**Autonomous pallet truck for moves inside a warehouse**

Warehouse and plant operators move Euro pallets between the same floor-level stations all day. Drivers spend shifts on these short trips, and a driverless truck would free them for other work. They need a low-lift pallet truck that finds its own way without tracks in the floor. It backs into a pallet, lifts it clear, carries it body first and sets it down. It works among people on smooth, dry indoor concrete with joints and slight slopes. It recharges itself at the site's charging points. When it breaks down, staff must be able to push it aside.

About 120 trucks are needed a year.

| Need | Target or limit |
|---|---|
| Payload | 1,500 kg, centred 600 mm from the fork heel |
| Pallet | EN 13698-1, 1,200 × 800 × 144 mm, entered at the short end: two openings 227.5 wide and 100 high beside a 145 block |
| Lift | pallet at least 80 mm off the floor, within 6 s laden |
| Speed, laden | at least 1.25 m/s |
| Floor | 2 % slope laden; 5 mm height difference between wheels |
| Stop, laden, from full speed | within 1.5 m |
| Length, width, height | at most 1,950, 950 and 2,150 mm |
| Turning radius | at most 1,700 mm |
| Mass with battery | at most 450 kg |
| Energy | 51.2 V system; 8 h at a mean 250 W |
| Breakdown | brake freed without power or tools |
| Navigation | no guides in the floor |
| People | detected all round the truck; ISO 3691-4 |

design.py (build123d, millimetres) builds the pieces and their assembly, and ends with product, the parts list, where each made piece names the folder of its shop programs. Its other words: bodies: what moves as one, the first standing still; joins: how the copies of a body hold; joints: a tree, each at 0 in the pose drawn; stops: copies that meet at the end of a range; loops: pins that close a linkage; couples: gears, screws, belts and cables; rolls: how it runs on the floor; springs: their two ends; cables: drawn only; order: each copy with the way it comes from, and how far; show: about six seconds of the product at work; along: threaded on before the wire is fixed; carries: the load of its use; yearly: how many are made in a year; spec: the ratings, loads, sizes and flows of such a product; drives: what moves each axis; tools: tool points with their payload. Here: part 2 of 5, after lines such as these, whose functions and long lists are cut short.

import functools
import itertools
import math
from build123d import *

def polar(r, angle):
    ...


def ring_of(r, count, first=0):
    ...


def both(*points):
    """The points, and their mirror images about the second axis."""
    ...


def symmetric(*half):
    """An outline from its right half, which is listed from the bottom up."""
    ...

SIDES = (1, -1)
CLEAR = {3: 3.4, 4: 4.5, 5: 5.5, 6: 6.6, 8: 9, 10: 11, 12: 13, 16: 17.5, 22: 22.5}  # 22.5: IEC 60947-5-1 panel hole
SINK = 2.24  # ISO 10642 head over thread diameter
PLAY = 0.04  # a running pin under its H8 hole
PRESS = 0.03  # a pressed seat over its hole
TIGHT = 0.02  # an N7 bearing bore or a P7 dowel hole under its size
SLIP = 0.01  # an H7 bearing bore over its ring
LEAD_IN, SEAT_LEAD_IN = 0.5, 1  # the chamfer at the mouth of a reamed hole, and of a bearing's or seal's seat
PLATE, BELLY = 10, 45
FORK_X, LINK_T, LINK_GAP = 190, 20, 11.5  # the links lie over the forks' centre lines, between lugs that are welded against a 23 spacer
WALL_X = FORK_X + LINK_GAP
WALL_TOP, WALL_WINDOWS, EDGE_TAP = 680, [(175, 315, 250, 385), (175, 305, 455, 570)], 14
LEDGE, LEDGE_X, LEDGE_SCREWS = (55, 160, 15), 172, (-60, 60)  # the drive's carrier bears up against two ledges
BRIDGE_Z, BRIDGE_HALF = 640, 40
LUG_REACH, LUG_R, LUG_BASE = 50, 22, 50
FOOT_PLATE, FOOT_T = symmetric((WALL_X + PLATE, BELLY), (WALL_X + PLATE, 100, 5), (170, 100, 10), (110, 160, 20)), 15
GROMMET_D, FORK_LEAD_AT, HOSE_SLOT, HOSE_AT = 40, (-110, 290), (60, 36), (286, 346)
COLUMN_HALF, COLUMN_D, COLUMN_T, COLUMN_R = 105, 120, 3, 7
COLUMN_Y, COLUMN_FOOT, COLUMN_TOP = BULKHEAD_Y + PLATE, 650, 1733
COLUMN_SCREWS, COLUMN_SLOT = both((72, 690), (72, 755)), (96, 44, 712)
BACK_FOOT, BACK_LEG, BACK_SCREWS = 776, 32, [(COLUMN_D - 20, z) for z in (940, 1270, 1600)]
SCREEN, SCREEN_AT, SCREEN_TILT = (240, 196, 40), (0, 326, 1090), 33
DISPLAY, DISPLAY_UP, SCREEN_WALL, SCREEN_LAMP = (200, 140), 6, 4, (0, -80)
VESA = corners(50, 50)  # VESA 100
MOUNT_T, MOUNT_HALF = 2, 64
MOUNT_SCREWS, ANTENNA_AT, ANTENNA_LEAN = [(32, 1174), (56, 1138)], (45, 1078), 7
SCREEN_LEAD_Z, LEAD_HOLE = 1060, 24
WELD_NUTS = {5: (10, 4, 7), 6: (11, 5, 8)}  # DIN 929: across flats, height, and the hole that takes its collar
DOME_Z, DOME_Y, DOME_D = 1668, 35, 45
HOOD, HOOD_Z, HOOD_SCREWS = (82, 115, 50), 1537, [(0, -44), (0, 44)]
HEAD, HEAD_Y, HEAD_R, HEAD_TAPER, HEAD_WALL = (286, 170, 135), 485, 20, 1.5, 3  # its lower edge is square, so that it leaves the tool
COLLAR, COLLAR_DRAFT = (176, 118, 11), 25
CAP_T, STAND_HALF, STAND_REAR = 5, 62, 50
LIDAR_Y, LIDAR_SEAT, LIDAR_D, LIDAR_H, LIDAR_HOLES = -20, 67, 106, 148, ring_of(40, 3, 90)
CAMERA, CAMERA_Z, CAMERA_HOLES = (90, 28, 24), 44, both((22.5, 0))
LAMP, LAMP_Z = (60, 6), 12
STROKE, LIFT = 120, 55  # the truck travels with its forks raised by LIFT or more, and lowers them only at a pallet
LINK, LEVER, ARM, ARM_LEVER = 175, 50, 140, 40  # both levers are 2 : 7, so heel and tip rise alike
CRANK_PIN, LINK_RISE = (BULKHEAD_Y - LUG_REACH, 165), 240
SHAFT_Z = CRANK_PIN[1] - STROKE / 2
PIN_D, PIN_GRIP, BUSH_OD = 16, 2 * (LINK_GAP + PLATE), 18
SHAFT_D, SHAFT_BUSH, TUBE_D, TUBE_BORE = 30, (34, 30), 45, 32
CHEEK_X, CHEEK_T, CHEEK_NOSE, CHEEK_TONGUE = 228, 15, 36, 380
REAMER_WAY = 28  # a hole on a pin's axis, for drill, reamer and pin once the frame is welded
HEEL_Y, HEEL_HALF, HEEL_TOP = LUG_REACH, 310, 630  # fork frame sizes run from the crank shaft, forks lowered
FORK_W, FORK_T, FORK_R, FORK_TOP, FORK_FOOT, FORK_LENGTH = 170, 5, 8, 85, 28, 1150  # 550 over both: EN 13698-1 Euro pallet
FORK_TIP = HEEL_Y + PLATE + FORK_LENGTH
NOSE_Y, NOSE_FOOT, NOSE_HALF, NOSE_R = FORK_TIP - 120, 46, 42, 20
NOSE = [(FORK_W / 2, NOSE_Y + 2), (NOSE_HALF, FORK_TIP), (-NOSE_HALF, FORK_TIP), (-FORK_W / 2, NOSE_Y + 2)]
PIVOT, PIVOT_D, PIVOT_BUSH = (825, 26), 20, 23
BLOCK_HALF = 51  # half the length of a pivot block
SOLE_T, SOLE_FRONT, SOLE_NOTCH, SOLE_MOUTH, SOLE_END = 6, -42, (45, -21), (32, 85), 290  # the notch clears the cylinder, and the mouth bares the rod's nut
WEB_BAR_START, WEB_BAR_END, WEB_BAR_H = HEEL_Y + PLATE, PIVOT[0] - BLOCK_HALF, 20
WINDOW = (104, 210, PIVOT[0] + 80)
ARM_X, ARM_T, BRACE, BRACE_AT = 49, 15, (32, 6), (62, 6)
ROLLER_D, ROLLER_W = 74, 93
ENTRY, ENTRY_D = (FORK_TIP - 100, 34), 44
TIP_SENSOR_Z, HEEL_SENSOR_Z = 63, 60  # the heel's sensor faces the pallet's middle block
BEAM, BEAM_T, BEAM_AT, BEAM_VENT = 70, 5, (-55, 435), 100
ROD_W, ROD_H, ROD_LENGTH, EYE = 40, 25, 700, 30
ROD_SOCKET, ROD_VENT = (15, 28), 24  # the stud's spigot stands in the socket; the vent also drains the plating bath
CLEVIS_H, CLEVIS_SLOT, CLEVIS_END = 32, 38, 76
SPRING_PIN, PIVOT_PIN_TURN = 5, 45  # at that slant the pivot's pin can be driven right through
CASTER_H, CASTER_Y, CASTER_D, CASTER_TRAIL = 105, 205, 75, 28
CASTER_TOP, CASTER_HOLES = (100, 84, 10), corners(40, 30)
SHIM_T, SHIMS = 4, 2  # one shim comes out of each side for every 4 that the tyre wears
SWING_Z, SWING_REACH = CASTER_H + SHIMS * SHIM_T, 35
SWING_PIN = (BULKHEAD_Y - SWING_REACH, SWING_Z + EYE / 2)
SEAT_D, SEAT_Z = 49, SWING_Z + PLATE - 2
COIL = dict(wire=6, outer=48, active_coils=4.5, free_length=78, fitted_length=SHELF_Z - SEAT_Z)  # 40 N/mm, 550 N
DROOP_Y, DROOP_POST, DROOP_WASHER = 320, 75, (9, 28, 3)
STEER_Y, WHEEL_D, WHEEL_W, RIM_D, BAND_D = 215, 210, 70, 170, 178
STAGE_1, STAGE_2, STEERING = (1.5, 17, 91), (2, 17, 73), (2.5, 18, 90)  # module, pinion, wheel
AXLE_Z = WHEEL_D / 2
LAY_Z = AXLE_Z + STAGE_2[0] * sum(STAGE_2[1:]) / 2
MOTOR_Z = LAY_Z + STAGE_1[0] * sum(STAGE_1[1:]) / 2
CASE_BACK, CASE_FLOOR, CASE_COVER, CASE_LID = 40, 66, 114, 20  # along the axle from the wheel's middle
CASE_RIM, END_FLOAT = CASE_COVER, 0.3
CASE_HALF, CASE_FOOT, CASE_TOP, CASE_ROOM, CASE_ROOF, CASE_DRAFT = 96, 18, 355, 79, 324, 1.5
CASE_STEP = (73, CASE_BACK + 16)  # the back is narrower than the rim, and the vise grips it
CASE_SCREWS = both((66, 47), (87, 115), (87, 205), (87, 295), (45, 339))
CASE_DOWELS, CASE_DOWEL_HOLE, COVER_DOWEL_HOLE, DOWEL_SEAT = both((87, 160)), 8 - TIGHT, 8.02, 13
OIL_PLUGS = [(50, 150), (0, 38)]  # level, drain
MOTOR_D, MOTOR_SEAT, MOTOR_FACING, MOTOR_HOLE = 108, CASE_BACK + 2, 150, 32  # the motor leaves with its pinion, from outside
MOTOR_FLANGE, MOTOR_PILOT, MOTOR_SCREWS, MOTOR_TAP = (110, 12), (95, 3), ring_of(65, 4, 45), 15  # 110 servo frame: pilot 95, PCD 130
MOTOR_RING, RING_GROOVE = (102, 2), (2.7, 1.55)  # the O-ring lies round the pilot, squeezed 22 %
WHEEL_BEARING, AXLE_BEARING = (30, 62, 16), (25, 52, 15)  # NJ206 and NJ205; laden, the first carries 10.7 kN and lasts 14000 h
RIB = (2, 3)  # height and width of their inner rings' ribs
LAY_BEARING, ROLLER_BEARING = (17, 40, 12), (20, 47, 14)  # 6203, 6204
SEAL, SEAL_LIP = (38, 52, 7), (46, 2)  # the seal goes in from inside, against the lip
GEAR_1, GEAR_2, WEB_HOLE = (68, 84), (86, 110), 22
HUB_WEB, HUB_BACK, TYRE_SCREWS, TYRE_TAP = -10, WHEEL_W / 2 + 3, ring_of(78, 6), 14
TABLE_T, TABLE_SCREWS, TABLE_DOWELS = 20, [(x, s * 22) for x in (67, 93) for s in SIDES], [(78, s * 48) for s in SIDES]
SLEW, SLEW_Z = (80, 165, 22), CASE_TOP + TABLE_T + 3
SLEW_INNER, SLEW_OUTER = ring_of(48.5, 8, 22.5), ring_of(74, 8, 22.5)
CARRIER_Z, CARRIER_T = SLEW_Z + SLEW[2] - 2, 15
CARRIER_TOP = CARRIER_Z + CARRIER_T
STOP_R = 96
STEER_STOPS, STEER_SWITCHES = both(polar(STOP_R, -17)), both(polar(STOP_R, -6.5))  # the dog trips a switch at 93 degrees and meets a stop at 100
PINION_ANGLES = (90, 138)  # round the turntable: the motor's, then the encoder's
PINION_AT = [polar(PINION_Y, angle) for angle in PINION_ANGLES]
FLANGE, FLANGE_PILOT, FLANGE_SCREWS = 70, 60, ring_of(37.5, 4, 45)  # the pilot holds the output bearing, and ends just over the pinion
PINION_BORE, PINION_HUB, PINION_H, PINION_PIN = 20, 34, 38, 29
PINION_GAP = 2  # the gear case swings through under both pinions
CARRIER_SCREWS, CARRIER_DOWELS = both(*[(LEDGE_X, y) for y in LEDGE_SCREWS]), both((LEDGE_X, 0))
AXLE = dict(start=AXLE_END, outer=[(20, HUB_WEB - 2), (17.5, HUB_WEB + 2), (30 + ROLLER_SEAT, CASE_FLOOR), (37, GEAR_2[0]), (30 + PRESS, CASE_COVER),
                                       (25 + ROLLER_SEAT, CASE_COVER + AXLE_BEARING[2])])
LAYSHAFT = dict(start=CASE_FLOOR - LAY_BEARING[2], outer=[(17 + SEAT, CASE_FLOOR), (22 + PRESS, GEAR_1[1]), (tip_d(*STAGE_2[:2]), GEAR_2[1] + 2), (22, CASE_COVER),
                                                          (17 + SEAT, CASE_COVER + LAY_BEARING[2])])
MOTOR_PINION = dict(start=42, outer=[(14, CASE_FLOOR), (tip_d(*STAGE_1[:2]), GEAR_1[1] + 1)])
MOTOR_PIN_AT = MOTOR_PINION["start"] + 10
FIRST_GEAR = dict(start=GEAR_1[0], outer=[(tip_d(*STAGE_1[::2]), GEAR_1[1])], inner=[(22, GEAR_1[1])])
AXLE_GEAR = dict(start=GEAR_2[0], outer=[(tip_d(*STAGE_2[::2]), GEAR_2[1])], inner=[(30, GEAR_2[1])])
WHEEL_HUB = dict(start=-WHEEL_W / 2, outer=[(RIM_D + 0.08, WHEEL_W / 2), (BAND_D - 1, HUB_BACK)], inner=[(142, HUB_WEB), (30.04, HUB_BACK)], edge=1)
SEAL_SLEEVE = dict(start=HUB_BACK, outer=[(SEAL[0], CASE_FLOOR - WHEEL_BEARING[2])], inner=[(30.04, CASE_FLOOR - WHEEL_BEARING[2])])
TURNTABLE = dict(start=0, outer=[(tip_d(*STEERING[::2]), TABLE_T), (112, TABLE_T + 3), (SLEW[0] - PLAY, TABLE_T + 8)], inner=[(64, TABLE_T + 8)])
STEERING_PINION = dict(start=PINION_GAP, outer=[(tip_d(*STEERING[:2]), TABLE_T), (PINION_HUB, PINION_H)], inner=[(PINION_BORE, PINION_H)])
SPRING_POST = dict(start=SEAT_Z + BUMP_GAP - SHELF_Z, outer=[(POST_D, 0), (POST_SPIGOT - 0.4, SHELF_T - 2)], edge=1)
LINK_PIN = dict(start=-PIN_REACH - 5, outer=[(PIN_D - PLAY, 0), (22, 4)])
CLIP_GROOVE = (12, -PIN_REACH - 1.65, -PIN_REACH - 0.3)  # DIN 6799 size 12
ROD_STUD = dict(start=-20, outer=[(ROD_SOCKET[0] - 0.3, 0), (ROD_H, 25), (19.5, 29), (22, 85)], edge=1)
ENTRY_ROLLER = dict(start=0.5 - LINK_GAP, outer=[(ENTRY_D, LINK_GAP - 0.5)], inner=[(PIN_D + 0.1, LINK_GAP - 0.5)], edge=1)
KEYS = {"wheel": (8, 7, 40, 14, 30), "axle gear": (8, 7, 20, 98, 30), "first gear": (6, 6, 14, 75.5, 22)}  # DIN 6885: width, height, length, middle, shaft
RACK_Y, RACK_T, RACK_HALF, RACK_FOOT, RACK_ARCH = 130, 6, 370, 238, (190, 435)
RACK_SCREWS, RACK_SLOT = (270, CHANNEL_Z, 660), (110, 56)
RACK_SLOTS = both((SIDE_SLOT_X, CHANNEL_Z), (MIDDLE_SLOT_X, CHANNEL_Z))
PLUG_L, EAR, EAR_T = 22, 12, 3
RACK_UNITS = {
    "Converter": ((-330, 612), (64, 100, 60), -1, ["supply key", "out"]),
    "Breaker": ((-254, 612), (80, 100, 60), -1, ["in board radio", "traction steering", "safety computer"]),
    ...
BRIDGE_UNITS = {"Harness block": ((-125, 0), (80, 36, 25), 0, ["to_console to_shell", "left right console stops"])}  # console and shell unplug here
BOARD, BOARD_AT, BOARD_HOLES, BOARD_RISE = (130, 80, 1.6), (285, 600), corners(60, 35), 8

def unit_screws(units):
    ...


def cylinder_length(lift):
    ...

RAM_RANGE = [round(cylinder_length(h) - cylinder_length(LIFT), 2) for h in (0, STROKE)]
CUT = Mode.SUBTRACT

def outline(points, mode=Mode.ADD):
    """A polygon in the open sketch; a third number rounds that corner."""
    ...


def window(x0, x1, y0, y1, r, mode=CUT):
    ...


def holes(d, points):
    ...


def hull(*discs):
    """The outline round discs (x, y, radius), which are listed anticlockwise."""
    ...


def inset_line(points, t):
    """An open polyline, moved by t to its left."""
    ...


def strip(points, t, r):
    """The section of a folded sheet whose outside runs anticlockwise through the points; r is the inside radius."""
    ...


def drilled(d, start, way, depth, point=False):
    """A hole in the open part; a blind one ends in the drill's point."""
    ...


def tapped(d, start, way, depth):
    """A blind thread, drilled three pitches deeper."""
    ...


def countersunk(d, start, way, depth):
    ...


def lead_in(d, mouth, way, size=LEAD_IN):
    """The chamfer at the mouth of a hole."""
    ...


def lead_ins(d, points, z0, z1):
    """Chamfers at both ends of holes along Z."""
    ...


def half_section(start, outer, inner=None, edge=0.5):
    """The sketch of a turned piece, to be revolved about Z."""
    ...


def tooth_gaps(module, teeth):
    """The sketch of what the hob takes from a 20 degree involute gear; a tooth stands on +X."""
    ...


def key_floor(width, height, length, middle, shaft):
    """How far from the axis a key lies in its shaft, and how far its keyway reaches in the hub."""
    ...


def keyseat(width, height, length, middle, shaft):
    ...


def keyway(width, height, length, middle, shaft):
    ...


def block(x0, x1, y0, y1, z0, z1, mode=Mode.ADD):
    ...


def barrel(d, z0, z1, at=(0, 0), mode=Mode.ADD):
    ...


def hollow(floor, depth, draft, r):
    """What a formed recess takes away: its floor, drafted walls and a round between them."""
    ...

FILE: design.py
def make_drive_bridge():
    """It ties the walls' tops, and the motor's leads hang from it."""
    with BuildPart() as bridge:
        with BuildSketch():
            Rectangle(2 * WALL_X, 2 * BRIDGE_HALF)
            holes(GROMMET_D, [(0, 0)])
            holes(4, unit_screws(BRIDGE_UNITS))
        extrude(amount=PLATE)
    return bridge.part


def make_drive_ledge():
    """Its origin is its dowel; the wall lies toward +X."""
    width, length, thick = LEDGE
    with BuildPart() as ledge:
        with BuildSketch():
            wall = WALL_X - LEDGE_X
            outline([(wall - width, -length / 2, 10), (wall, -length / 2), (wall, length / 2), (wall - width, length / 2, 10)])
            holes(10, [(0, y) for y in LEDGE_SCREWS])
            holes(8 + PRESS, [(0, 0)])
        extrude(amount=thick)
        lead_ins(8 + PRESS, [(0, 0)], 0, thick)
    return ledge.part


def lug(reach, base, r, hole=PIN_D, thick=PLATE):
    """A lug whose pin lies at the origin and whose foot lies `reach` along +X."""
    with BuildPart() as part:
        with BuildSketch():
            Circle(r)
            outline([(0, -r), (reach, -base / 2), (reach, base / 2), (0, r)])
            holes(hole, [(0, 0)])
        extrude(amount=thick / 2, both=True)
        lead_ins(hole, [(0, 0)], -thick / 2, thick / 2)
    return part.part


def make_link_lug():
    return lug(LUG_REACH, LUG_BASE, LUG_R)


def make_foot_lug():
    return lug(LUG_REACH - FOOT_T, LUG_BASE, LUG_R)


def make_entry_lug():
    return lug(FORK_TOP - FORK_T - ENTRY[1], 36, 14)


# ================================================================ sprung castors and steering
def make_caster_lug():
    return lug(SWING_REACH, 48, 24, BUSH_OD, ARM_T)


def make_caster_arm():
    """Its origin lies over the castor's swivel; its rear edge is welded to an eye."""
    width, length, r = CASTER_TOP
    rear, neck = SWING_PIN[0] - EYE / 2 - CASTER_Y, ARM_X - 4
    with BuildPart() as arm:
        with BuildSketch():
            outline(symmetric((width / 2 + 4, -length / 2 - 4, r), (width / 2 + 4, length / 2 + 4, r), (neck, rear)))
            holes(8, CASTER_HOLES)
            holes(20, [(0, DROOP_Y - CASTER_Y)])
        extrude(amount=PLATE)
        barrel(SEAT_D, SEAT_Z - SWING_Z, PLATE, mode=CUT)
    return arm.part


def make_caster_shim():
    with BuildPart() as shim:
        with BuildSketch():
            RectangleRounded(*CASTER_TOP)
            holes(CLEAR[8], CASTER_HOLES)
        extrude(amount=SHIM_T)
    return shim.part


def make_spring_post():
    """It guides the spring and is the arm's upper stop."""
    with BuildPart() as post:
        revolve(half_section(**SPRING_POST), Axis.Z)
    return post.part


def make_wheel_spring():
    with BuildPart() as spring:
        barrel(COIL["outer"], 0, COIL["fitted_length"])
        barrel(COIL["outer"] - 2 * COIL["wire"], 0, COIL["fitted_length"], mode=CUT)
    return spring.part


FLANGE_HOLES = [tuple(Vector(*at) + Vector(*p).rotate(Axis.Z, angle))[:2] for at, angle in zip(PINION_AT, PINION_ANGLES) for p in FLANGE_SCREWS]
CARRIER_FITS = ((FLANGE_PILOT, PINION_AT), (10 - TIGHT, STEER_STOPS), (8 - TIGHT, CARRIER_DOWELS))


def make_drive_carrier():
    half = WALL_X - 2.5
    with BuildPart() as plate:
        with BuildSketch():
            outline(symmetric((60, -102, 40), (half, -78, 10), (half, 80, 10), (130, 142, 30), (50, 185, 20)))
            holes(126, [(0, 0)])
            holes(CLEAR[6], SLEW_OUTER)
            holes(CLEAR[10], CARRIER_SCREWS)
            holes(CLEAR[5], FLANGE_HOLES)
            holes(12, STEER_SWITCHES)
            for d, points in CARRIER_FITS:
                holes(d, points)
        extrude(amount=CARRIER_T)
        barrel(SLEW[1] + PLAY, 0, 2, mode=CUT)  # centres the slewing bearing
        lead_in(SLEW[1] + PLAY, (0, 0, 0), (0, 0, 1))
        for d, points in CARRIER_FITS:
            for p in points:
                lead_in(d, (*p, CARRIER_T), (0, 0, -1))
    return plate.part


def make_turntable():
    with BuildPart() as gear:
        revolve(half_section(**TURNTABLE), Axis.Z)
        for p in TABLE_SCREWS:
            countersunk(10, (*p, TABLE_T), (0, 0, -1), TABLE_T)
        for d, points in ((6, SLEW_INNER), (8, [(0, STOP_R)]), (8 + PRESS, TABLE_DOWELS)):
            for p in points:
                drilled(d, (*p, 0), (0, 0, 1), TABLE_T + 3)
        lead_ins(8 + PRESS, TABLE_DOWELS, 0, TABLE_T)
        extrude(Pos(0, 0, -1) * tooth_gaps(*STEERING[::2]), amount=TABLE_T + 2, mode=CUT)
    return gear.part


def make_steering_pinion():
    with BuildPart() as pinion:
        revolve(half_section(**STEERING_PINION), Axis.Z)
        extrude(tooth_gaps(*STEERING[:2]), amount=TABLE_T, mode=CUT)
        drilled(SPRING_PIN, (0, -PINION_HUB, PINION_PIN), (0, 1, 0), 2 * PINION_HUB)
    return pinion.part


# ================================================================ traction gearbox; Z runs along the axle
def case_outline(top):
    return symmetric((CASE_HALF, CASE_FOOT, 70), (CASE_HALF, top, 15))


CASE_CAVITY = symmetric((CASE_ROOM, AXLE_Z - CASE_ROOM, CASE_ROOM - 1), (CASE_ROOM, CASE_ROOF, 30))


def case_casting(stock):
    """The casting, with stock on its rim and 4 more on its top."""
    with BuildPart(mode=Mode.PRIVATE) as case:
        with BuildSketch(Plane.XY.offset(CASE_RIM + stock)):
            outline(case_outline(CASE_TOP + 4))
        extrude(amount=CASE_BACK - CASE_RIM - stock, taper=CASE_DRAFT)
        with BuildSketch(Plane.XY.offset(CASE_RIM + stock)):
            outline(CASE_CAVITY)
        extrude(amount=CASE_FLOOR - CASE_RIM - stock, taper=CASE_DRAFT, mode=CUT)
        for z in (CASE_BACK, CASE_FLOOR):
            fillet(case.edges().filter_by_position(Axis.Z, z - 0.01, z + 0.01), 3)
        half, ledge = CASE_STEP
        with BuildSketch(Plane.XZ):
            for s in SIDES:
                outline([(s * (half - 0.5), CASE_BACK - 1), (s * half, ledge, 2), (s * 2 * half, ledge), (s * 2 * half, CASE_BACK - 1)][::s])
        extrude(amount=2 * CASE_TOP, both=True, mode=CUT)
    return case.part


# The bores of the case: diameter, height over the floor, mouth and bottom.
WHEEL_SEAT = (WHEEL_BEARING[1] + SLIP, AXLE_Z, CASE_FLOOR, CASE_FLOOR - WHEEL_BEARING[2])
SEAL_SEAT = (SEAL[1], AXLE_Z, WHEEL_SEAT[3], CASE_BACK + SEAL_LIP[1])
LAY_SEAT = (LAY_BEARING[1] + SLIP, LAY_Z, CASE_FLOOR, CASE_FLOOR - LAY_BEARING[2])
PILOT_DEPTH = MOTOR_PILOT[1] + 0.5


def make_gear_case():
    with BuildPart() as case:
        add(case_casting(0))
        split(bisect_by=Plane((0, CASE_TOP, 0), z_dir=(0, 1, 0)), keep=Keep.BOTTOM)
        for d, y, mouth, bottom in (WHEEL_SEAT, SEAL_SEAT, LAY_SEAT):
            barrel(d, bottom, mouth, (0, y), CUT)
            lead_in(d, (0, y, mouth), (0, 0, -1), SEAT_LEAD_IN)
        barrel(SEAL_LIP[0], CASE_BACK, CASE_FLOOR, (0, AXLE_Z), CUT)
        barrel(LAY_BEARING[1] - 6, LAY_SEAT[3] - 1, CASE_FLOOR, (0, LAY_Z), CUT)
        barrel(MOTOR_HOLE, CASE_BACK, CASE_FLOOR, (0, MOTOR_Z), CUT)
        barrel(MOTOR_FACING, CASE_BACK, MOTOR_SEAT, (0, MOTOR_Z), CUT)
        barrel(MOTOR_PILOT[0], MOTOR_SEAT, MOTOR_SEAT + PILOT_DEPTH, (0, MOTOR_Z), CUT)
        lead_in(MOTOR_PILOT[0], (0, MOTOR_Z, MOTOR_SEAT), (0, 0, 1))
        with BuildSketch(Plane.XY.offset(MOTOR_SEAT)):
            with Locations((0, MOTOR_Z)):
                Circle((sum(MOTOR_RING) + RING_GROOVE[0]) / 2)
                Circle((sum(MOTOR_RING) - RING_GROOVE[0]) / 2, mode=CUT)
        extrude(amount=RING_GROOVE[1], mode=CUT)
        for x, y in MOTOR_SCREWS:
            tapped(8, (x, MOTOR_Z + y, MOTOR_SEAT), (0, 0, 1), MOTOR_TAP)
        for p in CASE_SCREWS:
            tapped(6, (*p, CASE_RIM), (0, 0, -1), 18)
        for p in CASE_DOWELS:
            drilled(CASE_DOWEL_HOLE, (*p, CASE_RIM), (0, 0, -1), DOWEL_SEAT, point=True)
            lead_in(CASE_DOWEL_HOLE, (*p, CASE_RIM), (0, 0, -1))
            drilled(CLEAR[6], (*p, CASE_BACK), (0, 0, 1), CASE_RIM - CASE_BACK - DOWEL_SEAT, point=True)  # a punch drives the dowel out
        for z, x in TABLE_SCREWS:
            tapped(10, (x, CASE_TOP, z), (0, -1, 0), 19)
        for z, x in TABLE_DOWELS:
            drilled(8 - TIGHT, (x, CASE_TOP, z), (0, -1, 0), DOWEL_SEAT, point=True)
            lead_in(8 - TIGHT, (x, CASE_TOP, z), (0, -1, 0))
    return case.part


def make_case_cover():
    with BuildPart() as cover:
        with BuildSketch():
            outline(case_outline(CASE_TOP - 1))
            holes(CLEAR[6], CASE_SCREWS)
            holes(COVER_DOWEL_HOLE, CASE_DOWELS)
            holes(12, OIL_PLUGS)
        extrude(amount=CASE_LID)
        for (_, d, width), y in ((AXLE_BEARING, AXLE_Z), (LAY_BEARING, LAY_Z)):
            barrel(d + SLIP, 0, width + END_FLOAT, (0, y), CUT)
            lead_in(d + SLIP, (0, y, 0), (0, 0, 1), SEAT_LEAD_IN)
            barrel(d - 6, 0, width + END_FLOAT + 1, (0, y), CUT)  # clears the inner ring
        for p in CASE_DOWELS:
            lead_in(COVER_DOWEL_HOLE, (*p, 0), (0, 0, 1))
    return cover.part


def make_motor_pinion():
    with BuildPart() as pinion:
        revolve(half_section(**MOTOR_PINION), Axis.Z)
        extrude(Pos(0, 0, CASE_FLOOR) * tooth_gaps(*STAGE_1[:2]), amount=GEAR_1[1] + 1 - CASE_FLOOR, mode=CUT)
        drilled(SPRING_PIN, (0, -10, MOTOR_PIN_AT), (0, 1, 0), 20)
    return pinion.part


def make_layshaft():
    with BuildPart() as shaft:
        revolve(half_section(**LAYSHAFT), Axis.Z)
        extrude(Pos(0, 0, GEAR_1[1]) * tooth_gaps(*STAGE_2[:2]), amount=GEAR_2[1] + 2 - GEAR_1[1], mode=CUT)
        keyseat(*KEYS["first gear"])
    return shaft.part


def keyed_gear(blank, stage, key):
    module, teeth = stage[::2]
    z0, z1 = blank["start"], blank["outer"][0][1]
    with BuildPart() as gear:
        revolve(half_section(**blank), Axis.Z)
        keyway(*key)
        for p in web_holes(stage):
            drilled(WEB_HOLE, (*p, z0), (0, 0, 1), z1 - z0)
        extrude(Pos(0, 0, z0 - 1) * tooth_gaps(module, teeth), amount=z1 - z0 + 2, mode=CUT)
    return gear.part


def web_holes(stage):
    return ring_of(0.3 * stage[0] * stage[2], 6, 30)


def make_first_gear():
    return keyed_gear(FIRST_GEAR, STAGE_1, KEYS["first gear"])


def make_axle_gear():
    return keyed_gear(AXLE_GEAR, STAGE_2, KEYS["axle gear"])


def make_drive_axle():
    with BuildPart() as axle:
        revolve(half_section(**AXLE), Axis.Z)
        keyseat(*KEYS["wheel"])
        keyseat(*KEYS["axle gear"])
    return axle.part


def make_seal_sleeve():
    with BuildPart() as sleeve:
        revolve(half_section(**SEAL_SLEEVE), Axis.Z)
    return sleeve.part


HUB_HOLES = ring_of(50, 6, 30)


def make_wheel_hub():
    """The tyre's band is pressed up to the shoulder, and six washers clamp it there."""
    with BuildPart() as hub:
        revolve(half_section(**WHEEL_HUB), Axis.Z)
        keyway(*KEYS["wheel"])
        for p in HUB_HOLES:
            drilled(25, (*p, HUB_WEB), (0, 0, 1), HUB_BACK - HUB_WEB)
        for p in TYRE_SCREWS:
            tapped(6, (*p, -WHEEL_W / 2), (0, 0, 1), TYRE_TAP)
    return hub.part


# ================================================================ fork frame
FORK_LINE = symmetric((FORK_W / 2, FORK_FOOT), (FORK_W / 2, FORK_TOP))


def make_fork():
    half, flat, under = FORK_W / 2, FORK_W / 2 - FORK_T - FORK_R, FORK_TOP - FORK_T
    inside = inset_line(NOSE, FORK_T + 0.2)
    with BuildPart() as fork:
        with BuildSketch(Plane.XZ.offset(-HEEL_Y)):
            strip(FORK_LINE, FORK_T, FORK_R)
        extrude(amount=HEEL_Y - NOSE_Y)
        with BuildSketch(Plane.XY.offset(under)):  # the tip
            outline([(flat, NOSE_Y), inside[0], (*inside[1], NOSE_R), (*inside[2], NOSE_R), inside[3], (-flat, NOSE_Y)])
            window(1 - flat, flat - 1, NOSE_Y, FORK_TIP, 0, Mode.INTERSECT)
        extrude(amount=FORK_T)
        with BuildSketch(Plane.XY.offset(under)):
            with Locations((0, WINDOW[2])):
                RectangleRounded(*WINDOW[:2], 15)
        extrude(amount=FORK_T, mode=CUT)
        with BuildSketch(Plane.YZ):
            with Locations(PIVOT):
                Circle(PIVOT_BUSH / 2 + 1.5)
            outline([(NOSE_Y - 70, FORK_FOOT), (NOSE_Y, FORK_FOOT), (NOSE_Y, NOSE_FOOT)])
        extrude(amount=half, both=True, mode=CUT)
    return fork.part


def make_fork_nose():
    with BuildPart() as nose:
        with BuildSketch(Plane.XY.offset(NOSE_FOOT)):
            strip(NOSE, FORK_T, NOSE_R)
        extrude(amount=FORK_TOP - NOSE_FOOT)
        drilled(12, (0, FORK_TIP, TIP_SENSOR_Z), (0, -1, 0), FORK_T)
    return nose.part


def make_pivot_block():
    """Doubles the fork's wall and carries the arm's bush.."""
    top, foot, end = FORK_TOP - FORK_T - FORK_R - 2 - PIVOT[1], FORK_FOOT - PIVOT[1], BLOCK_HALF - 6
    with BuildPart() as part:
        with BuildSketch():
            hull((0, 0, 18), (end, foot, 6), (end, top - 6, 6), (-end, top - 6, 6), (-end, foot, 6))
            holes(PIVOT_BUSH, [(0, 0)])
        extrude(amount=ARM_T / 2, both=True)
        lead_ins(PIVOT_BUSH, [(0, 0)], -ARM_T / 2, ARM_T / 2)
    return part.part


def make_heel_plate():
    with BuildPart() as plate:
        with BuildSketch():
            outline(symmetric((HEEL_HALF, FORK_FOOT, 8), (HEEL_HALF, HEEL_TOP, 30)))
            with Locations(*both((FORK_X, 0))):
                outline(symmetric((FORK_W / 2 + 0.2, 0), (FORK_W / 2 + 0.2, FORK_TOP, FORK_R + FORK_T)), CUT)
            holes(12, [(0, HEEL_SENSOR_Z)])
        extrude(amount=PLATE)
    return plate.part


def make_cheek():
    """It stands on the sole plate with its whole width, and its tongue runs out under the fork's top. The ram's pin lies clear of its front edge.."""
    under, foot = FORK_TOP - FORK_T, FORK_FOOT + SOLE_T
    front, low, top = BEAM_AT[0] - BEAM / 2 - 6, BEAM_AT[1] - BEAM / 2 - 8, BEAM_AT[1] + BEAM / 2 + 6
    with BuildPart() as cheek:
        with BuildSketch():
            outline([(HEEL_Y, under), (CHEEK_TONGUE, under), (CHEEK_TONGUE, under - 10, 5), (HEEL_Y + PLATE, foot), (-CHEEK_NOSE, foot),
                     (-CHEEK_NOSE, low, 40), (front, low, 8), (front, top, 6), (HEEL_Y, top)])
            holes(SHAFT_D, [(0, SHAFT_Z)])
            holes(REAMER_WAY, [(0, SHAFT_Z + LINK_RISE)])
        extrude(amount=CHEEK_T / 2, both=True)
        lead_ins(SHAFT_D, [(0, SHAFT_Z)], -CHEEK_T / 2, CHEEK_T / 2)
        drilled(6, (-CHEEK_NOSE, SHAFT_Z, 0), (1, 0, 0), CHEEK_NOSE)  # stop screw
    return cheek.part

def make_sole_plate():
    """It closes the root of each fork to a box, and ties all four webs to the cheeks and the heel.."""
    web, bar, (mouth, root) = FORK_W / 2 - FORK_T - 0.2, FORK_W / 2 - FORK_T - ARM_T, SOLE_MOUTH
    leg = [(web, HEEL_Y), (web, SOLE_END), (bar, SOLE_END), (bar, SOLE_END - 50, 200), (mouth, root, 25)]
    in_fork = [(FORK_X + x, *rest) for x, *rest in symmetric(*leg)]
    with BuildPart() as sole:
        with BuildSketch():
            outline(symmetric((*SOLE_NOTCH, 80), (SOLE_NOTCH[0] + 50, SOLE_FRONT, 40), (FORK_X + web, SOLE_FRONT, 15), *in_fork[1:]))
        extrude(amount=SOLE_T)
    return sole.part


def make_web_bar():
    """It runs along the foot of a web, from the heel to the pivot block, and steps over the sole plate."""
    with BuildPart() as bar:
        with BuildSketch():
            outline([(WEB_BAR_START, SOLE_T), (SOLE_END, SOLE_T), (SOLE_END, 0), (WEB_BAR_END, 0), (WEB_BAR_END, WEB_BAR_H), (WEB_BAR_START, WEB_BAR_H)])
        extrude(amount=ARM_T / 2, both=True)
    return bar.part


def make_lift_beam():
    with BuildPart() as beam:
        with BuildSketch():
            RectangleRounded(BEAM, BEAM, 2 * BEAM_T)
            RectangleRounded(BEAM - 2 * BEAM_T, BEAM - 2 * BEAM_T, BEAM_T, mode=CUT)
        extrude(amount=CHEEK_X, both=True)
        drilled(6, (0, -BEAM / 2, BEAM_VENT), (0, 1, 0), BEAM_T)  # vents the weld
    return beam.part


# ================================================================ lift linkage
def make_crank_plate():
    with BuildPart() as plate:
        with BuildSketch():
            hull((0, 0, 32), (-LINK, 0, 18))
            hull((0, 0, 32), (0, -LEVER, 17))
            holes(TUBE_D + 0.4, [(0, 0)])
            holes(BUSH_OD, [(-LINK, 0), (0, -LEVER)])
        extrude(amount=LINK_T / 2, both=True)
        lead_ins(BUSH_OD, [(-LINK, 0), (0, -LEVER)], -LINK_T / 2, LINK_T / 2)
    return plate.part


def make_crank_tube():
    half = CHEEK_X - 1
    with BuildPart() as tube:
        barrel(TUBE_D, -half, half)
        barrel(TUBE_BORE, -half, half, mode=CUT)
        for s in SIDES:
            barrel(SHAFT_BUSH[0], s * half, s * (half - SHAFT_BUSH[1] - 2), mode=CUT)
        lead_ins(SHAFT_BUSH[0], [(0, 0)], -half, half)
    return tube.part


def make_upper_link():
    with BuildPart() as link:
        with BuildSketch():
            hull((0, 0, 18), (-LINK, 0, 18))
            holes(BUSH_OD, [(0, 0), (-LINK, 0)])
        extrude(amount=LINK_T / 2, both=True)
        lead_ins(BUSH_OD, [(0, 0), (-LINK, 0)], -LINK_T / 2, LINK_T / 2)
    return link.part


def make_link_pin():
    with BuildPart() as pin:
        revolve(half_section(**LINK_PIN), Axis.Z)
        with BuildSketch(Plane.XZ):
            window(CLIP_GROOVE[0] / 2, PIN_D, *CLIP_GROOVE[1:], 0, Mode.ADD)
        revolve(axis=Axis.Z, mode=CUT)
    return pin.part


def ground_pin(d, length, cross=None):
    """A length of ground bar about its middle; `cross` is where its spring pin passes."""
    with BuildPart() as pin:
        revolve(half_section(-length / 2, [(d, length / 2)], edge=0.4), Axis.Z)
        if cross is not None:
            drilled(SPRING_PIN, (0, -d, cross), (0, 1, 0), 2 * d)
    return pin.part


LONG_SHAFT = (SHAFT_D - PLAY, 2 * (CHEEK_X + CHEEK_T))
ARM_PIVOT = (PIVOT_D - PLAY, FORK_W - 2 * FORK_T, ARM_X + ARM_T / 2)
ROD_PIN = (PIN_D - PLAY, 2 * (ARM_X + ARM_T), 30)
ROLLER_AXLE = (ROLLER_BEARING[0], 2 * (ARM_X + ARM_T), ARM_X + ARM_T / 2)


def make_long_shaft():
    return ground_pin(*LONG_SHAFT)


def make_arm_pivot():
    return ground_pin(*ARM_PIVOT)


def make_rod_pin():
    return ground_pin(*ROD_PIN)


def make_roller_axle():
    return ground_pin(*ROLLER_AXLE)


def make_clevis():
    r = CLEVIS_H / 2
    with BuildPart() as clevis:
        with BuildSketch():
            Circle(r)
            window(0, CLEVIS_END, -r, r, 0, Mode.ADD)
            holes(PIN_D, [(0, 0)])
        extrude(amount=PIN_GRIP / 2, both=True)
        lead_ins(PIN_D, [(0, 0)], -PIN_GRIP / 2, PIN_GRIP / 2)
        with BuildSketch(Plane.XZ):
            window(-2 * r, CLEVIS_SLOT, -LINK_GAP, LINK_GAP, 7, Mode.ADD)
        extrude(amount=r, both=True, mode=CUT)
        drilled(22, (CLEVIS_END, 0, 0), (-1, 0, 0), CLEVIS_END - CLEVIS_SLOT + 7)
    return clevis.part


def make_rod_stud():
    with BuildPart() as stud:
        revolve(half_section(**ROD_STUD), Axis.Z)
    return stud.part


def make_push_rod():
    with BuildPart() as rod:
        with BuildSketch():
            Rectangle(ROD_W, ROD_H)
        extrude(amount=ROD_LENGTH)
        drilled(ROD_SOCKET[0], (0, 0, 0), (0, 0, 1), ROD_SOCKET[1], point=True)
        drilled(4, (0, -ROD_H / 2, ROD_VENT), (0, 1, 0), ROD_H / 2)
    return rod.part


def make_rod_eye():
    """It ends each push rod, and each castor's arm."""
    with BuildPart() as eye:
        with BuildSketch():
            RectangleRounded(EYE, EYE, 2)
            holes(PIN_D, [(0, 0)])
        extrude(amount=ARM_X - 1.5, both=True)
        lead_ins(PIN_D, [(0, 0)], 1.5 - ARM_X, ARM_X - 1.5)
        drilled(SPRING_PIN, (0, -EYE / 2, ROD_PIN[2]), (0, 1, 0), EYE)
    return eye.part


PIVOT_PIN_WAY = Vector(*polar(1, 90 + PIVOT_PIN_TURN))


def make_arm_plate():
    with BuildPart() as plate:
        with BuildSketch():
            hull((0, 0, 19), (ARM, 0, 20), (0, ARM_LEVER, 13))
            holes(PIVOT_D, [(0, 0), (ARM, 0)])
            holes(BUSH_OD, [(0, ARM_LEVER)])
        extrude(amount=ARM_T / 2, both=True)
        lead_ins(PIVOT_D, [(0, 0), (ARM, 0)], -ARM_T / 2, ARM_T / 2)
        lead_ins(BUSH_OD, [(0, ARM_LEVER)], -ARM_T / 2, ARM_T / 2)
        drilled(SPRING_PIN, (ARM, -25, 0), (0, 1, 0), 50)
        drilled(SPRING_PIN, PIVOT_PIN_WAY * -32, PIVOT_PIN_WAY, 64)
    return plate.part


def make_arm_tube():
    with BuildPart() as tube:
        barrel(BRACE[0], -ARM_X, ARM_X)
        barrel(BRACE[0] - 2 * BRACE[1], -ARM_X, ARM_X, mode=CUT)
        drilled(4, (0, -BRACE[0], 0), (0, 1, 0), BRACE[0])  # vents the welds
    return tube.part


def make_entry_roller():
    with BuildPart() as roller:
        revolve(half_section(**ENTRY_ROLLER), Axis.Z)
    return roller.part


# ================================================================ column, screen and head
COLUMN_LINE = symmetric((-COLUMN_HALF, COLUMN_D), (-COLUMN_HALF, 0))
BACK_LINE = symmetric((COLUMN_HALF - COLUMN_T, COLUMN_D - BACK_LEG), (COLUMN_HALF - COLUMN_T, COLUMN_D))
MOUNT_LINE = symmetric((COLUMN_HALF + MOUNT_T, -250), (COLUMN_HALF + MOUNT_T, -SCREEN[2]))


def make_column():
    """Its origin lies in the middle of its front face, at floor height."""
    width, height, z = COLUMN_SLOT
    with BuildPart() as column:
        with BuildSketch(Plane.XY.offset(COLUMN_FOOT)):
            strip(COLUMN_LINE, COLUMN_T, COLUMN_R)
        extrude(amount=COLUMN_TOP - COLUMN_FOOT)
        with BuildSketch(Plane.XZ):
            with Locations((0, z)):
                SlotOverall(width + 6, height + 6)  # clears the barb of the bulkhead's grommet
            for d, points in ((CLEAR[10], COLUMN_SCREWS), (LEAD_HOLE, [(0, SCREEN_LEAD_Z), (0, HOOD_Z)]), (12, [(0, DOME_Z)]),
                              (CLEAR[4], [(x, HOOD_Z + z) for x, z in HOOD_SCREWS])):
                with Locations(*points):
                    Circle(d / 2)
        extrude(amount=-COLUMN_T, mode=CUT)
        with BuildSketch(Plane.YZ):
            for d, points in ((CLEAR[5], BACK_SCREWS), (WELD_NUTS[6][2], MOUNT_SCREWS), (12, [ANTENNA_AT, (DOME_Y, DOME_Z)])):
                with Locations(*points):
                    Circle(d / 2)
        extrude(amount=COLUMN_HALF, both=True, mode=CUT)
    return column.part


def make_column_back():
    half = COLUMN_HALF - COLUMN_T
    with BuildPart() as back:
        with BuildSketch(Plane.XY.offset(BACK_FOOT)):
            strip(BACK_LINE, COLUMN_T, COLUMN_T)
        extrude(amount=COLUMN_TOP - 4 - BACK_FOOT)
        for y, z in BACK_SCREWS:
            drilled(WELD_NUTS[5][2], (-half, y, z), (1, 0, 0), 2 * half)
    return back.part


def make_column_cap():
    """It lies inside the head's rim.."""
    with BuildPart() as cap:
        with BuildSketch():
            RectangleRounded(HEAD[0] - 2 * HEAD_WALL - 2, HEAD[1] - 2 * HEAD_WALL - 2, HEAD_R - HEAD_WALL)
            with Locations((0, -5)):
                RectangleRounded(140, 86, 15, mode=CUT)
        extrude(amount=CAP_T)
    return cap.part


CAMERA_BACK = CAMERA[2] - HEAD[1] / 2
STAND_LINE = [(STAND_REAR, CAP_T), (STAND_REAR, LIDAR_SEAT - HEAD_WALL), (CAMERA_BACK, LIDAR_SEAT - HEAD_WALL), (CAMERA_BACK, CAP_T)]
LIDAR_PATTERN = [(24, (0, LIDAR_Y)), *[(CLEAR[5], (x, LIDAR_Y + y)) for x, y in LIDAR_HOLES]]
DRIVER_HOLES = [(x, CAMERA_Z + z) for x, z in CAMERA_HOLES]  # a driver reaches the camera's screws through these


def make_lidar_stand():
    """It stands on the cap and carries lidar and depth camera."""
    with BuildPart() as stand:
        with BuildSketch(Plane.YZ):
            strip(STAND_LINE, COLUMN_T, COLUMN_T)
        extrude(amount=STAND_HALF, both=True)
        for d, p in LIDAR_PATTERN:
            drilled(d, (*p, LIDAR_SEAT), (0, 0, -1), HEAD_WALL + COLUMN_T)
        for d, (x, z) in [(12, (0, CAMERA_Z)), (10, (0, LAMP_Z + 6)), *[(CLEAR[3], p) for p in DRIVER_HOLES]]:
            drilled(d, (x, CAMERA_BACK, z), (0, 1, 0), COLUMN_T)
        for x, z in DRIVER_HOLES:
            drilled(9, (x, STAND_REAR, z), (0, -1, 0), COLUMN_T)
    return stand.part


def head_body(inset, below=0):
    """The head's solid form, with the raised collar round the lidar's well; the well is open to the front."""
    width, depth, height = HEAD
    lean = below * math.tan(math.radians(HEAD_TAPER)) - inset
    shrink = inset * math.tan(math.radians(45 - COLLAR_DRAFT / 2))
    with BuildPart(mode=Mode.PRIVATE) as body:
        with BuildSketch(Plane.XY.offset(-below)):
            RectangleRounded(width + 2 * lean, depth + 2 * lean, HEAD_R + lean)
        extrude(amount=below + height - inset, taper=HEAD_TAPER)
        fillet(body.edges().group_by(Axis.Z)[-1], 10 - inset)
        with BuildSketch(Plane.XY.offset(height - inset)):
            with Locations((0, LIDAR_Y + 13)):
                RectangleRounded(COLLAR[0] - 2 * shrink, COLLAR[1] - 2 * shrink, 30 - shrink)
        extrude(amount=COLLAR[2], taper=COLLAR_DRAFT)
        fillet(body.faces().filter_by(Plane.XY).sort_by(Axis.Z)[1].inner_wires()[0].edges(), 1 + inset)
        with BuildSketch(Plane.XY.offset(LIDAR_SEAT - inset), mode=Mode.PRIVATE) as well:
            with Locations((0, LIDAR_Y)):
                Circle(LIDAR_D / 2 + 4 + inset)
            window(-45 - inset, 45 + inset, -depth, LIDAR_Y, 0, Mode.ADD)
            fillet(well.vertices().filter_by_position(Axis.Y, 1 - depth, LIDAR_Y - 1), 14 - inset)
        fillet(body.edges().group_by(Axis.Z)[-1], 5 - inset)
        add(hollow(well.sketch, height, HEAD_TAPER, 4 + inset), mode=CUT)
        fillet(body.edges(Select.NEW), 4.5 - inset)
    return body.part


def head_openings():
    """Camera, lamp and vents, seen from the front."""
    with BuildSketch(mode=Mode.PRIVATE) as openings:
        with Locations((0, CAMERA_Z)):
            SlotOverall(CAMERA[0] + 1, CAMERA[1] + 1)
        with Locations((0, LAMP_Z)):
            SlotOverall(LAMP[0] + 0.3, LAMP[1] + 0.3)
        with Locations(*both((82, 100))):
            with GridLocations(0, 8, 1, 4):
                SlotOverall(38, 3.5)
    return openings.sketch


def make_head():
    with BuildPart() as head:
        add(head_body(0))
        add(head_body(HEAD_WALL, below=5), mode=CUT)
        extrude(Plane.XZ.offset(HEAD[1] / 2) * head_openings(), amount=-8, mode=CUT)
        for d, p in LIDAR_PATTERN:
            drilled(d, (*p, LIDAR_SEAT), (0, 0, -1), HEAD_WALL)
        for x, z in DRIVER_HOLES:
            drilled(9, (x, HEAD[1] / 2, z), (0, -1, 0), 8)
    return head.part


SPOT_AT = -20


def make_camera_hood():
    """Z points away from the column."""
    width, height, depth = HOOD
    with BuildPart() as hood:
        with BuildSketch(Plane.YZ):
            outline([(-height / 2, 0), (height / 2, 0), (height / 2, 14, 4), (12, depth, 4), (8, depth - 8), (-height / 2 + 6, depth - 14, 10)])
        extrude(amount=width / 2, both=True)
        fillet(hood.edges().filter_by(lambda e: abs(e.center().X) > width / 2 - 1 and e.center().Z > 1), 1.5)
        block(4 - width / 2, width / 2 - 4, -36, 36, 0, 22, CUT)
        barrel(30.2, 0, depth, (0, SPOT_AT), CUT)
        for p in HOOD_SCREWS:
            drilled(5, (*p, 0), (0, 0, 1), 8)
    return hood.part


SCREEN_PLANE = Plane(SCREEN_AT, x_dir=(1, 0, 0), z_dir=(0, *polar(1, 180 - SCREEN_TILT)))


def make_screen_housing():
    """Its face lies at z = 0."""
    width, height, depth = SCREEN
    with BuildPart() as housing:
        with BuildSketch():
            RectangleRounded(width, height, 12)
        extrude(amount=-depth)
        fillet(housing.edges().filter_by(Plane.XY), 4)
        with BuildSketch(Plane.XY.offset(-SCREEN_WALL)):
            RectangleRounded(width - 2 * SCREEN_WALL, height - 2 * SCREEN_WALL, 8)
        extrude(amount=2 * SCREEN_WALL - depth, mode=CUT)
        with BuildSketch():
            with Locations((0, DISPLAY_UP)):
                RectangleRounded(DISPLAY[0] + 1, DISPLAY[1] + 1, 3)
            with Locations(SCREEN_LAMP):
                Circle(2.6)
        extrude(amount=-SCREEN_WALL, mode=CUT)
        for d, p in [(24, (0, 0)), *[(CLEAR[4], p) for p in VESA]]:
            drilled(d, (*p, -depth), (0, 0, 1), SCREEN_WALL)
    return housing.part


def on_cheek(y, z):
    """A point of the column's side, in the screen's own Y and Z."""
    p = SCREEN_PLANE.to_local_coords(Vector(0, COLUMN_Y + y, z))
    return p.Y, p.Z


def make_screen_bracket():
    """A VESA plate whose cheeks embrace the column; drawn in the screen's frame."""
    half, back = COLUMN_HALF + MOUNT_T, -SCREEN[2]
    with BuildPart() as bracket:
        with BuildSketch(Plane.XZ):
            strip(MOUNT_LINE, MOUNT_T, MOUNT_T)
        extrude(amount=250, both=True)
        with BuildSketch(Plane.YZ):
            outline([(-MOUNT_HALF, back), (-MOUNT_HALF, back - 20, 10), (*on_cheek(72, 1050), 10), (*on_cheek(72, 1190), 10), (150, back - 8, 8),
                     (MOUNT_HALF, back - 8, 2), (MOUNT_HALF, back)])
            holes(CLEAR[6], [on_cheek(*p) for p in MOUNT_SCREWS])
            holes(CLEAR[12], [on_cheek(*ANTENNA_AT)])
        extrude(amount=half + 1, both=True, mode=Mode.INTERSECT)
        for d, p in [(24, (0, 0)), *[(CLEAR[4], p) for p in VESA]]:
            drilled(d, (*p, back), (0, 0, -1), MOUNT_T)
    return bracket.part


# ================================================================ electrics
BOARD_POSTS = [(BOARD_AT[0] + x, BOARD_AT[1] + z) for x, z in BOARD_HOLES]
RACK_HOLES = both(*[(WALL_X + PLATE / 2, z) for z in RACK_SCREWS])


def make_electrics_plate():
    """It carries drives and controls, and spreads their heat."""
    with BuildPart() as plate:
        with BuildSketch():
            outline(symmetric((RACK_ARCH[0], RACK_ARCH[1], 20), (RACK_ARCH[0], RACK_FOOT, 5), (RACK_HALF, RACK_FOOT, 10), (RACK_HALF, WALL_TOP, 10)))
            holes(CLEAR[5], RACK_HOLES)
            holes(4, unit_screws(RACK_UNITS))
            holes(3, BOARD_POSTS)
            with Locations(*RACK_SLOTS):
                SlotOverall(*RACK_SLOT, mode=CUT)
        extrude(amount=RACK_T)
    return plate.part


def make_interface_board():
    with BuildPart() as board:
        with BuildSketch():
            Rectangle(*BOARD[:2])
            holes(3.2, BOARD_HOLES)
        extrude(amount=BOARD[2])
    return board.part


# ================================================================ bought parts, drawn to their catalogue sizes
def hex_socket(d, top, depth):
    with BuildSketch(Plane.XY.offset(top), mode=Mode.PRIVATE) as socket:
        RegularPolygon(d / 2, 6)
    extrude(socket.sketch, amount=-depth, mode=CUT)


@functools.cache
def make_screw(standard, d, length):
    """ISO 4762, 7380, 10642 or 4026; the origin lies on the face that bears, or on the top of a sunk head or a set screw."""
    shank = [(0, -length), (d / 2 - 0.4, -length), (d / 2, 0.4 - length)]
    r = {"ISO4762": {3: 5.5, 4: 7, 5: 8.5, 6: 10, 8: 13, 10: 16, 16: 24}, "ISO7380": {4: 7.6, 5: 9.5, 6: 10.5, 8: 14}}.get(standard, {d: SINK * d})[d] / 2
    head = {
        "ISO4762": [(d / 2, 0), (r, 0), (r, 0.9 * d), (r - 0.1 * d, d), (0, d)],
        "ISO7380": [(d / 2, 0), (r, 0), (r, 0.08 * d), (0.8 * r, 0.32 * d), (0.45 * r, 0.55 * d), (0, 0.55 * d)],
        "ISO10642": [(d / 2, d / 2 - r), (r, 0), (0, 0)],
        "ISO4026": [(d / 2, 0), (0, 0)],
    }[standard]
    with BuildPart() as screw:
        with BuildSketch(Plane.XZ):
            outline(shank + head)
        revolve(axis=Axis.Z)
        hex_socket(0.9 * d if standard == "ISO4762" else 0.6 * d, head[-1][1], 0.45 * d)
    return screw.part


@functools.cache
def make_nut(d, flats, height):
    with BuildPart() as nut:
        with BuildSketch():
            RegularPolygon(flats / 2, 6, major_radius=False)
            holes(d, [(0, 0)])
        extrude(amount=height)
    return nut.part


def make_weld_nut(d):
    """DIN 929; its collar centres it in the sheet."""
    flats, height, hole = WELD_NUTS[d]
    with BuildPart() as nut:
        add(make_nut(d, flats, height))
        barrel(hole - 0.04, -0.8, 0)
        barrel(d, -0.8, 0, mode=CUT)
    return nut.part


@functools.cache
def make_ring(bore, outside, height):
    """A washer, plain bush, seal, insert or bearing ring."""
    with BuildPart() as ring:
        barrel(outside, 0, height)
        barrel(bore, 0, height, mode=CUT)
    return ring.part


def ball_circle(bore, outside):
    return bore + 0.32 * (outside - bore)


def make_inner_ring(bore, outside, width):
    return make_ring(bore, ball_circle(bore, outside), width)


def make_outer_ring(bore, outside, width):
    return make_ring(ball_circle(bore, outside) + 0.6, outside, width)


def make_ribbed_inner_ring(bore, outside, width, rib_at):
    """The inner ring of an NJ bearing: its one rib faces the gear, and passes the axle's thrust to the rollers' ends."""
    with BuildPart() as ring:
        add(make_inner_ring(bore, outside, width))
        barrel(ball_circle(bore, outside) + 2 * RIB[0], rib_at, rib_at + RIB[1])
        barrel(bore, 0, width, mode=CUT)
    return ring.part


def make_ribbed_outer_ring(bore, outside, width, rib_at):
    """Its outer ring, with the rollers."""
    with BuildPart() as ring:
        add(make_outer_ring(bore, outside, width))
        barrel(ball_circle(bore, outside) + 2 * RIB[0] + 0.6, rib_at - 0.1, rib_at + RIB[1] + 0.1, mode=CUT)
    return ring.part


@functools.cache
def make_dowel(d, length):
    with BuildPart() as pin:
        revolve(half_section(0, [(d, length)], edge=0.4), Axis.Z)
    return pin.part


def make_spring_pin(length):
    """ISO 8752, about its middle."""
    with BuildPart() as pin:
        barrel(SPRING_PIN, -length / 2, length / 2)
        barrel(SPRING_PIN - 2, -length / 2, length / 2, mode=CUT)
    return pin.part


def make_flanged_bush():
    with BuildPart() as bush:
        barrel(24, 0, 1)
        barrel(BUSH_OD, -9, 0)
        barrel(PIN_D + 0.02, -9, 1, mode=CUT)
    return bush.part


def make_clip():
    """DIN 6799, open toward +X."""
    with BuildPart() as clip:
        with BuildSketch():
            Circle(11.5)
            holes(CLIP_GROOVE[0], [(0, 0)])
            outline([(0, 5.2), (3, 5.2), (13, 7), (13, -7), (3, -5.2), (0, -5.2)], CUT)
        extrude(amount=1.3)
    return clip.part


def make_key(width, height, length, middle, shaft):
    with BuildPart() as key:
        with BuildSketch(Plane.YZ.offset(key_floor(width, height, length, middle, shaft)[0])):
            with Locations((0, middle)):
                SlotOverall(length - 0.2, width, rotation=90)
        extrude(amount=height)
    return key.part


def make_standoff(d, flats, height, stud):
    with BuildPart() as post:
        with BuildSketch():
            RegularPolygon(flats / 2, 6, major_radius=False)
        extrude(amount=height)
        barrel(d, -stud, 0)
        barrel(d, height, height - min(2.5 * d, height - 1), mode=CUT)
    return post.part


MOTOR_BACK, BRAKE_BACK, ENCODER_BACK = -103, -145, -167
# The plugs stand in a row on the motor's front, 55 under the turntable, where a hand comes in over the front plate.
MOTOR_PLUGS = {name: ((-72, 2, 4 - 40 * k), size) for k, (name, size) in enumerate((("power", 22), ("encoder", 16), ("speed", 16)))}
RELEASE_FERRULE = (0, 64, MOTOR_BACK + 18)  # where the release cable's sheath ends


def make_motor_stator():
    with BuildPart() as stator:
        barrel(MOTOR_D, MOTOR_BACK, MOTOR_SEAT)
        for z in range(MOTOR_BACK + 15, MOTOR_SEAT - 30, 14):
            with BuildSketch(Plane.XY.offset(z)):
                Circle(MOTOR_D / 2)
                holes(MOTOR_D - 8, [(0, 0)])
            extrude(amount=7, mode=CUT)
        with BuildSketch(Plane.XY.offset(MOTOR_SEAT)):
            Rectangle(MOTOR_FLANGE[0], MOTOR_FLANGE[0])
            Circle(MOTOR_FACING / 2 - 2, mode=Mode.INTERSECT)
            holes(CLEAR[8], MOTOR_SCREWS)
        extrude(amount=-MOTOR_FLANGE[1])
        barrel(MOTOR_PILOT[0] - PLAY, MOTOR_SEAT, MOTOR_SEAT + MOTOR_PILOT[1])
        barrel(25.1, MOTOR_BACK, MOTOR_SEAT + MOTOR_PILOT[1], mode=CUT)
        barrel(66, MOTOR_BACK + 20, MOTOR_SEAT - 25, mode=CUT)
        block(-86, -40, -28, 2, -90, 18)  # terminal box
        for at, size in MOTOR_PLUGS.values():
            keyed_plug(at, (0, 1, 0), size)
    return stator.part


def make_motor_rotor():
    """Its shaft is bored for the pinion's shank."""
    with BuildPart() as rotor:
        revolve(half_section(ENCODER_BACK + 8, [(10, BRAKE_BACK + 4), (25, MOTOR_BACK + 24), (64, MOTOR_SEAT - 29), (25, CASE_FLOOR - 2)]), Axis.Z)
        barrel(14, MOTOR_PINION["start"], CASE_FLOOR, mode=CUT)
        drilled(SPRING_PIN, (0, -15, MOTOR_PIN_AT), (0, 1, 0), 30)
    return rotor.part


def make_motor_brake():
    with BuildPart() as brake:
        revolve(half_section(BRAKE_BACK, [(102, BRAKE_BACK + 26), (88, MOTOR_BACK - 6), (102, MOTOR_BACK)], [(26, MOTOR_BACK)], 1), Axis.Z)
        *wire, end = RELEASE_FERRULE
        block(-6, 6, 45, wire[1] + 7, BRAKE_BACK + 8, BRAKE_BACK + 16)  # release lever
        block(-6, 6, 45, wire[1] + 7, MOTOR_BACK - 6, MOTOR_BACK)  # the stop that the sheath hooks into
        barrel(8, MOTOR_BACK, end, wire)
        barrel(2, BRAKE_BACK + 16, MOTOR_BACK, wire)
    return brake.part


def make_motor_encoder():
    with BuildPart() as encoder:
        revolve(half_section(ENCODER_BACK, [(52, BRAKE_BACK)], edge=2), Axis.Z)
        barrel(10.2, ENCODER_BACK + 6, BRAKE_BACK, mode=CUT)
    return encoder.part


def make_tyre():
    with BuildPart() as tyre:
        with BuildSketch(Plane.XZ):
            outline([(BAND_D / 2, -WHEEL_W / 2), (WHEEL_D / 2, 2 - WHEEL_W / 2, 5), (WHEEL_D / 2, WHEEL_W / 2 - 2, 5), (BAND_D / 2, WHEEL_W / 2)])
        revolve(axis=Axis.Z)
    return tyre.part


def make_tyre_band():
    with BuildPart() as band:
        revolve(half_section(-WHEEL_W / 2, [(BAND_D, WHEEL_W / 2)], [(RIM_D, WHEEL_W / 2)]), Axis.Z)
    return band.part


def make_motor_ring():
    with BuildPart() as ring:
        Torus(sum(MOTOR_RING) / 2, MOTOR_RING[1] / 2)
    return ring.part


SLEW_BALLS, SLEW_SINK = 122, 7


def make_slewing_inner():
    with BuildPart() as ring:
        add(make_ring(SLEW[0], SLEW_BALLS, SLEW[2]))
        for p in SLEW_INNER:
            barrel(CLEAR[6], 0, SLEW[2], p, CUT)
            barrel(11, SLEW[2] - SLEW_SINK, SLEW[2], p, CUT)
    return ring.part


def make_slewing_outer():
    with BuildPart() as ring:
        add(make_ring(SLEW_BALLS + 0.1, SLEW[1], SLEW[2]))
        for p in SLEW_OUTER:
            barrel(6, 0, SLEW[2], p, CUT)
    return ring.part


PINION_TOP = CASE_TOP + PINION_H - CARRIER_TOP
GEARMOTOR_PLUG, ENCODER_PLUG = (0, -52, 160), (0, 0, 72)


def flange_unit(height):
    """The case of the steering reducer or of the encoder's bearing block, standing on z = 0."""
    with BuildSketch(mode=Mode.PRIVATE) as flange:
        RectangleRounded(FLANGE, FLANGE, 8)
    extrude(flange.sketch, amount=15)
    barrel(FLANGE - 4, 15, height)
    barrel(FLANGE_PILOT - PLAY, PINION_TOP + 1, 0)
    barrel(PINION_BORE + 0.1, PINION_TOP, 30, mode=CUT)
    for p in FLANGE_SCREWS:
        barrel(5, 0, 13, p, CUT)


def make_steering_gearmotor():
    with BuildPart() as case:
        flange_unit(82)
        with BuildSketch(Plane.XY.offset(82)):
            RectangleRounded(60, 60, 8)
        extrude(amount=100)
        barrel(56, 182, 210)
        block(-12, 12, GEARMOTOR_PLUG[1], -28, GEARMOTOR_PLUG[2] - 12, GEARMOTOR_PLUG[2] + 12)
    return case.part


def make_steering_encoder():
    with BuildPart() as case:
        flange_unit(ENCODER_PLUG[2] - PLUG_L)
        barrel(14, ENCODER_PLUG[2] - PLUG_L, ENCODER_PLUG[2])
    return case.part


def make_output_shaft():
    foot = PINION_TOP - PINION_H + PINION_GAP
    with BuildPart() as shaft:
        revolve(half_section(foot, [(PINION_BORE - 0.01, 29.9)]), Axis.Z)
        drilled(SPRING_PIN, (0, -PINION_BORE, foot - PINION_GAP + PINION_PIN), (0, 1, 0), 2 * PINION_BORE)
    return shaft.part


def make_sensor():
    """An M12 barrel sensor; its face lies at z = 0."""
    with BuildPart() as sensor:
        barrel(12, 0, 45)
        barrel(10, 45, 55)
    return sensor.part


CASTER_PLATE, CASTER_W = 5, 35


def make_caster_plate():
    with BuildPart() as plate:
        with BuildSketch(Plane.XY.offset(CASTER_H)):
            RectangleRounded(*CASTER_TOP)
            holes(CLEAR[8], CASTER_HOLES)
        extrude(amount=-CASTER_PLATE)
        barrel(72, CASTER_H - 12, CASTER_H - CASTER_PLATE)
        barrel(20, CASTER_H - 20, CASTER_H - 12)
        barrel(30, CASTER_H - 23, CASTER_H - 20)
    return plate.part


def make_caster_fork():
    half, crown = CASTER_W / 2 + 0.5, CASTER_H - 12.05
    with BuildPart() as fork:
        with BuildSketch(Plane.YZ):
            hull((CASTER_TRAIL, CASTER_D / 2, 13), (26, crown - 10, 6), (-20, crown - 10, 6))
        extrude(amount=half + 5, both=True)
        block(-half, half, -60, 60, 0, crown - 7.9, CUT)
        barrel(72, crown - 7.9, crown)
        barrel(20.1, crown - 8, crown, mode=CUT)
        with Locations(Plane((0, CASTER_TRAIL, CASTER_D / 2), z_dir=(1, 0, 0))):
            Cylinder(6, 2 * half + 14)
    return fork.part


def make_caster_wheel():
    with BuildPart() as wheel:
        revolve(half_section(-CASTER_W / 2, [(CASTER_D, CASTER_W / 2)], [(12.06, CASTER_W / 2)], 2), Axis.Z)
    return wheel.part


def make_load_roller():
    _, seat, width = ROLLER_BEARING
    half = ROLLER_W / 2
    with BuildPart() as roller:
        revolve(half_section(-half, [(ROLLER_D, half)], [(seat - TIGHT, width - half), (seat - 6, half - width), (seat - TIGHT, half)], 1), Axis.Z)
    return roller.part


CYLINDER_BORE, RAM_D, PISTON, BORE_FOOT, CYLINDER_PORT = 40, 28, 45, 35, (44, 0, 95)


def cylinder_eye(z, way):
    with BuildSketch(Plane.YZ, mode=Mode.PRIVATE) as eye:
        with Locations((0, z)):
            Circle(16)
        window(-9, 9, z + way * 9, z + way * 30, 0, Mode.ADD)
        holes(PIN_D + 0.02, [(0, z)])
    extrude(eye.sketch, amount=LINK_GAP - 0.5, both=True)


def make_cylinder_barrel():
    """Its origin is the foot pin; the piston meets both ends of the bore."""
    top = BORE_FOOT + PISTON + RAM_RANGE[1] - RAM_RANGE[0]
    with BuildPart() as body:
        revolve(half_section(27, [(52, 50), (50, top - 5), (54, top + 25)], edge=1), Axis.Z)
        cylinder_eye(0, 1)
        barrel(CYLINDER_BORE, BORE_FOOT, top, mode=CUT)
        barrel(RAM_D + 0.06, top, top + 25, mode=CUT)
        block(22, CYLINDER_PORT[0] + 10, -10, 10, 30, 50)  # G1/4 elbow
        barrel(17, 50, CYLINDER_PORT[2], CYLINDER_PORT[:2])  # the hose's ferrule
    return body.part


def make_cylinder_ram():
    """Its origin is the head pin."""
    foot = BORE_FOOT - RAM_RANGE[0] - cylinder_length(LIFT)
    with BuildPart() as ram:
        revolve(half_section(foot, [(CYLINDER_BORE - 0.06, foot + PISTON), (RAM_D, -27)]), Axis.Z)
        cylinder_eye(0, -1)
    return ram.part
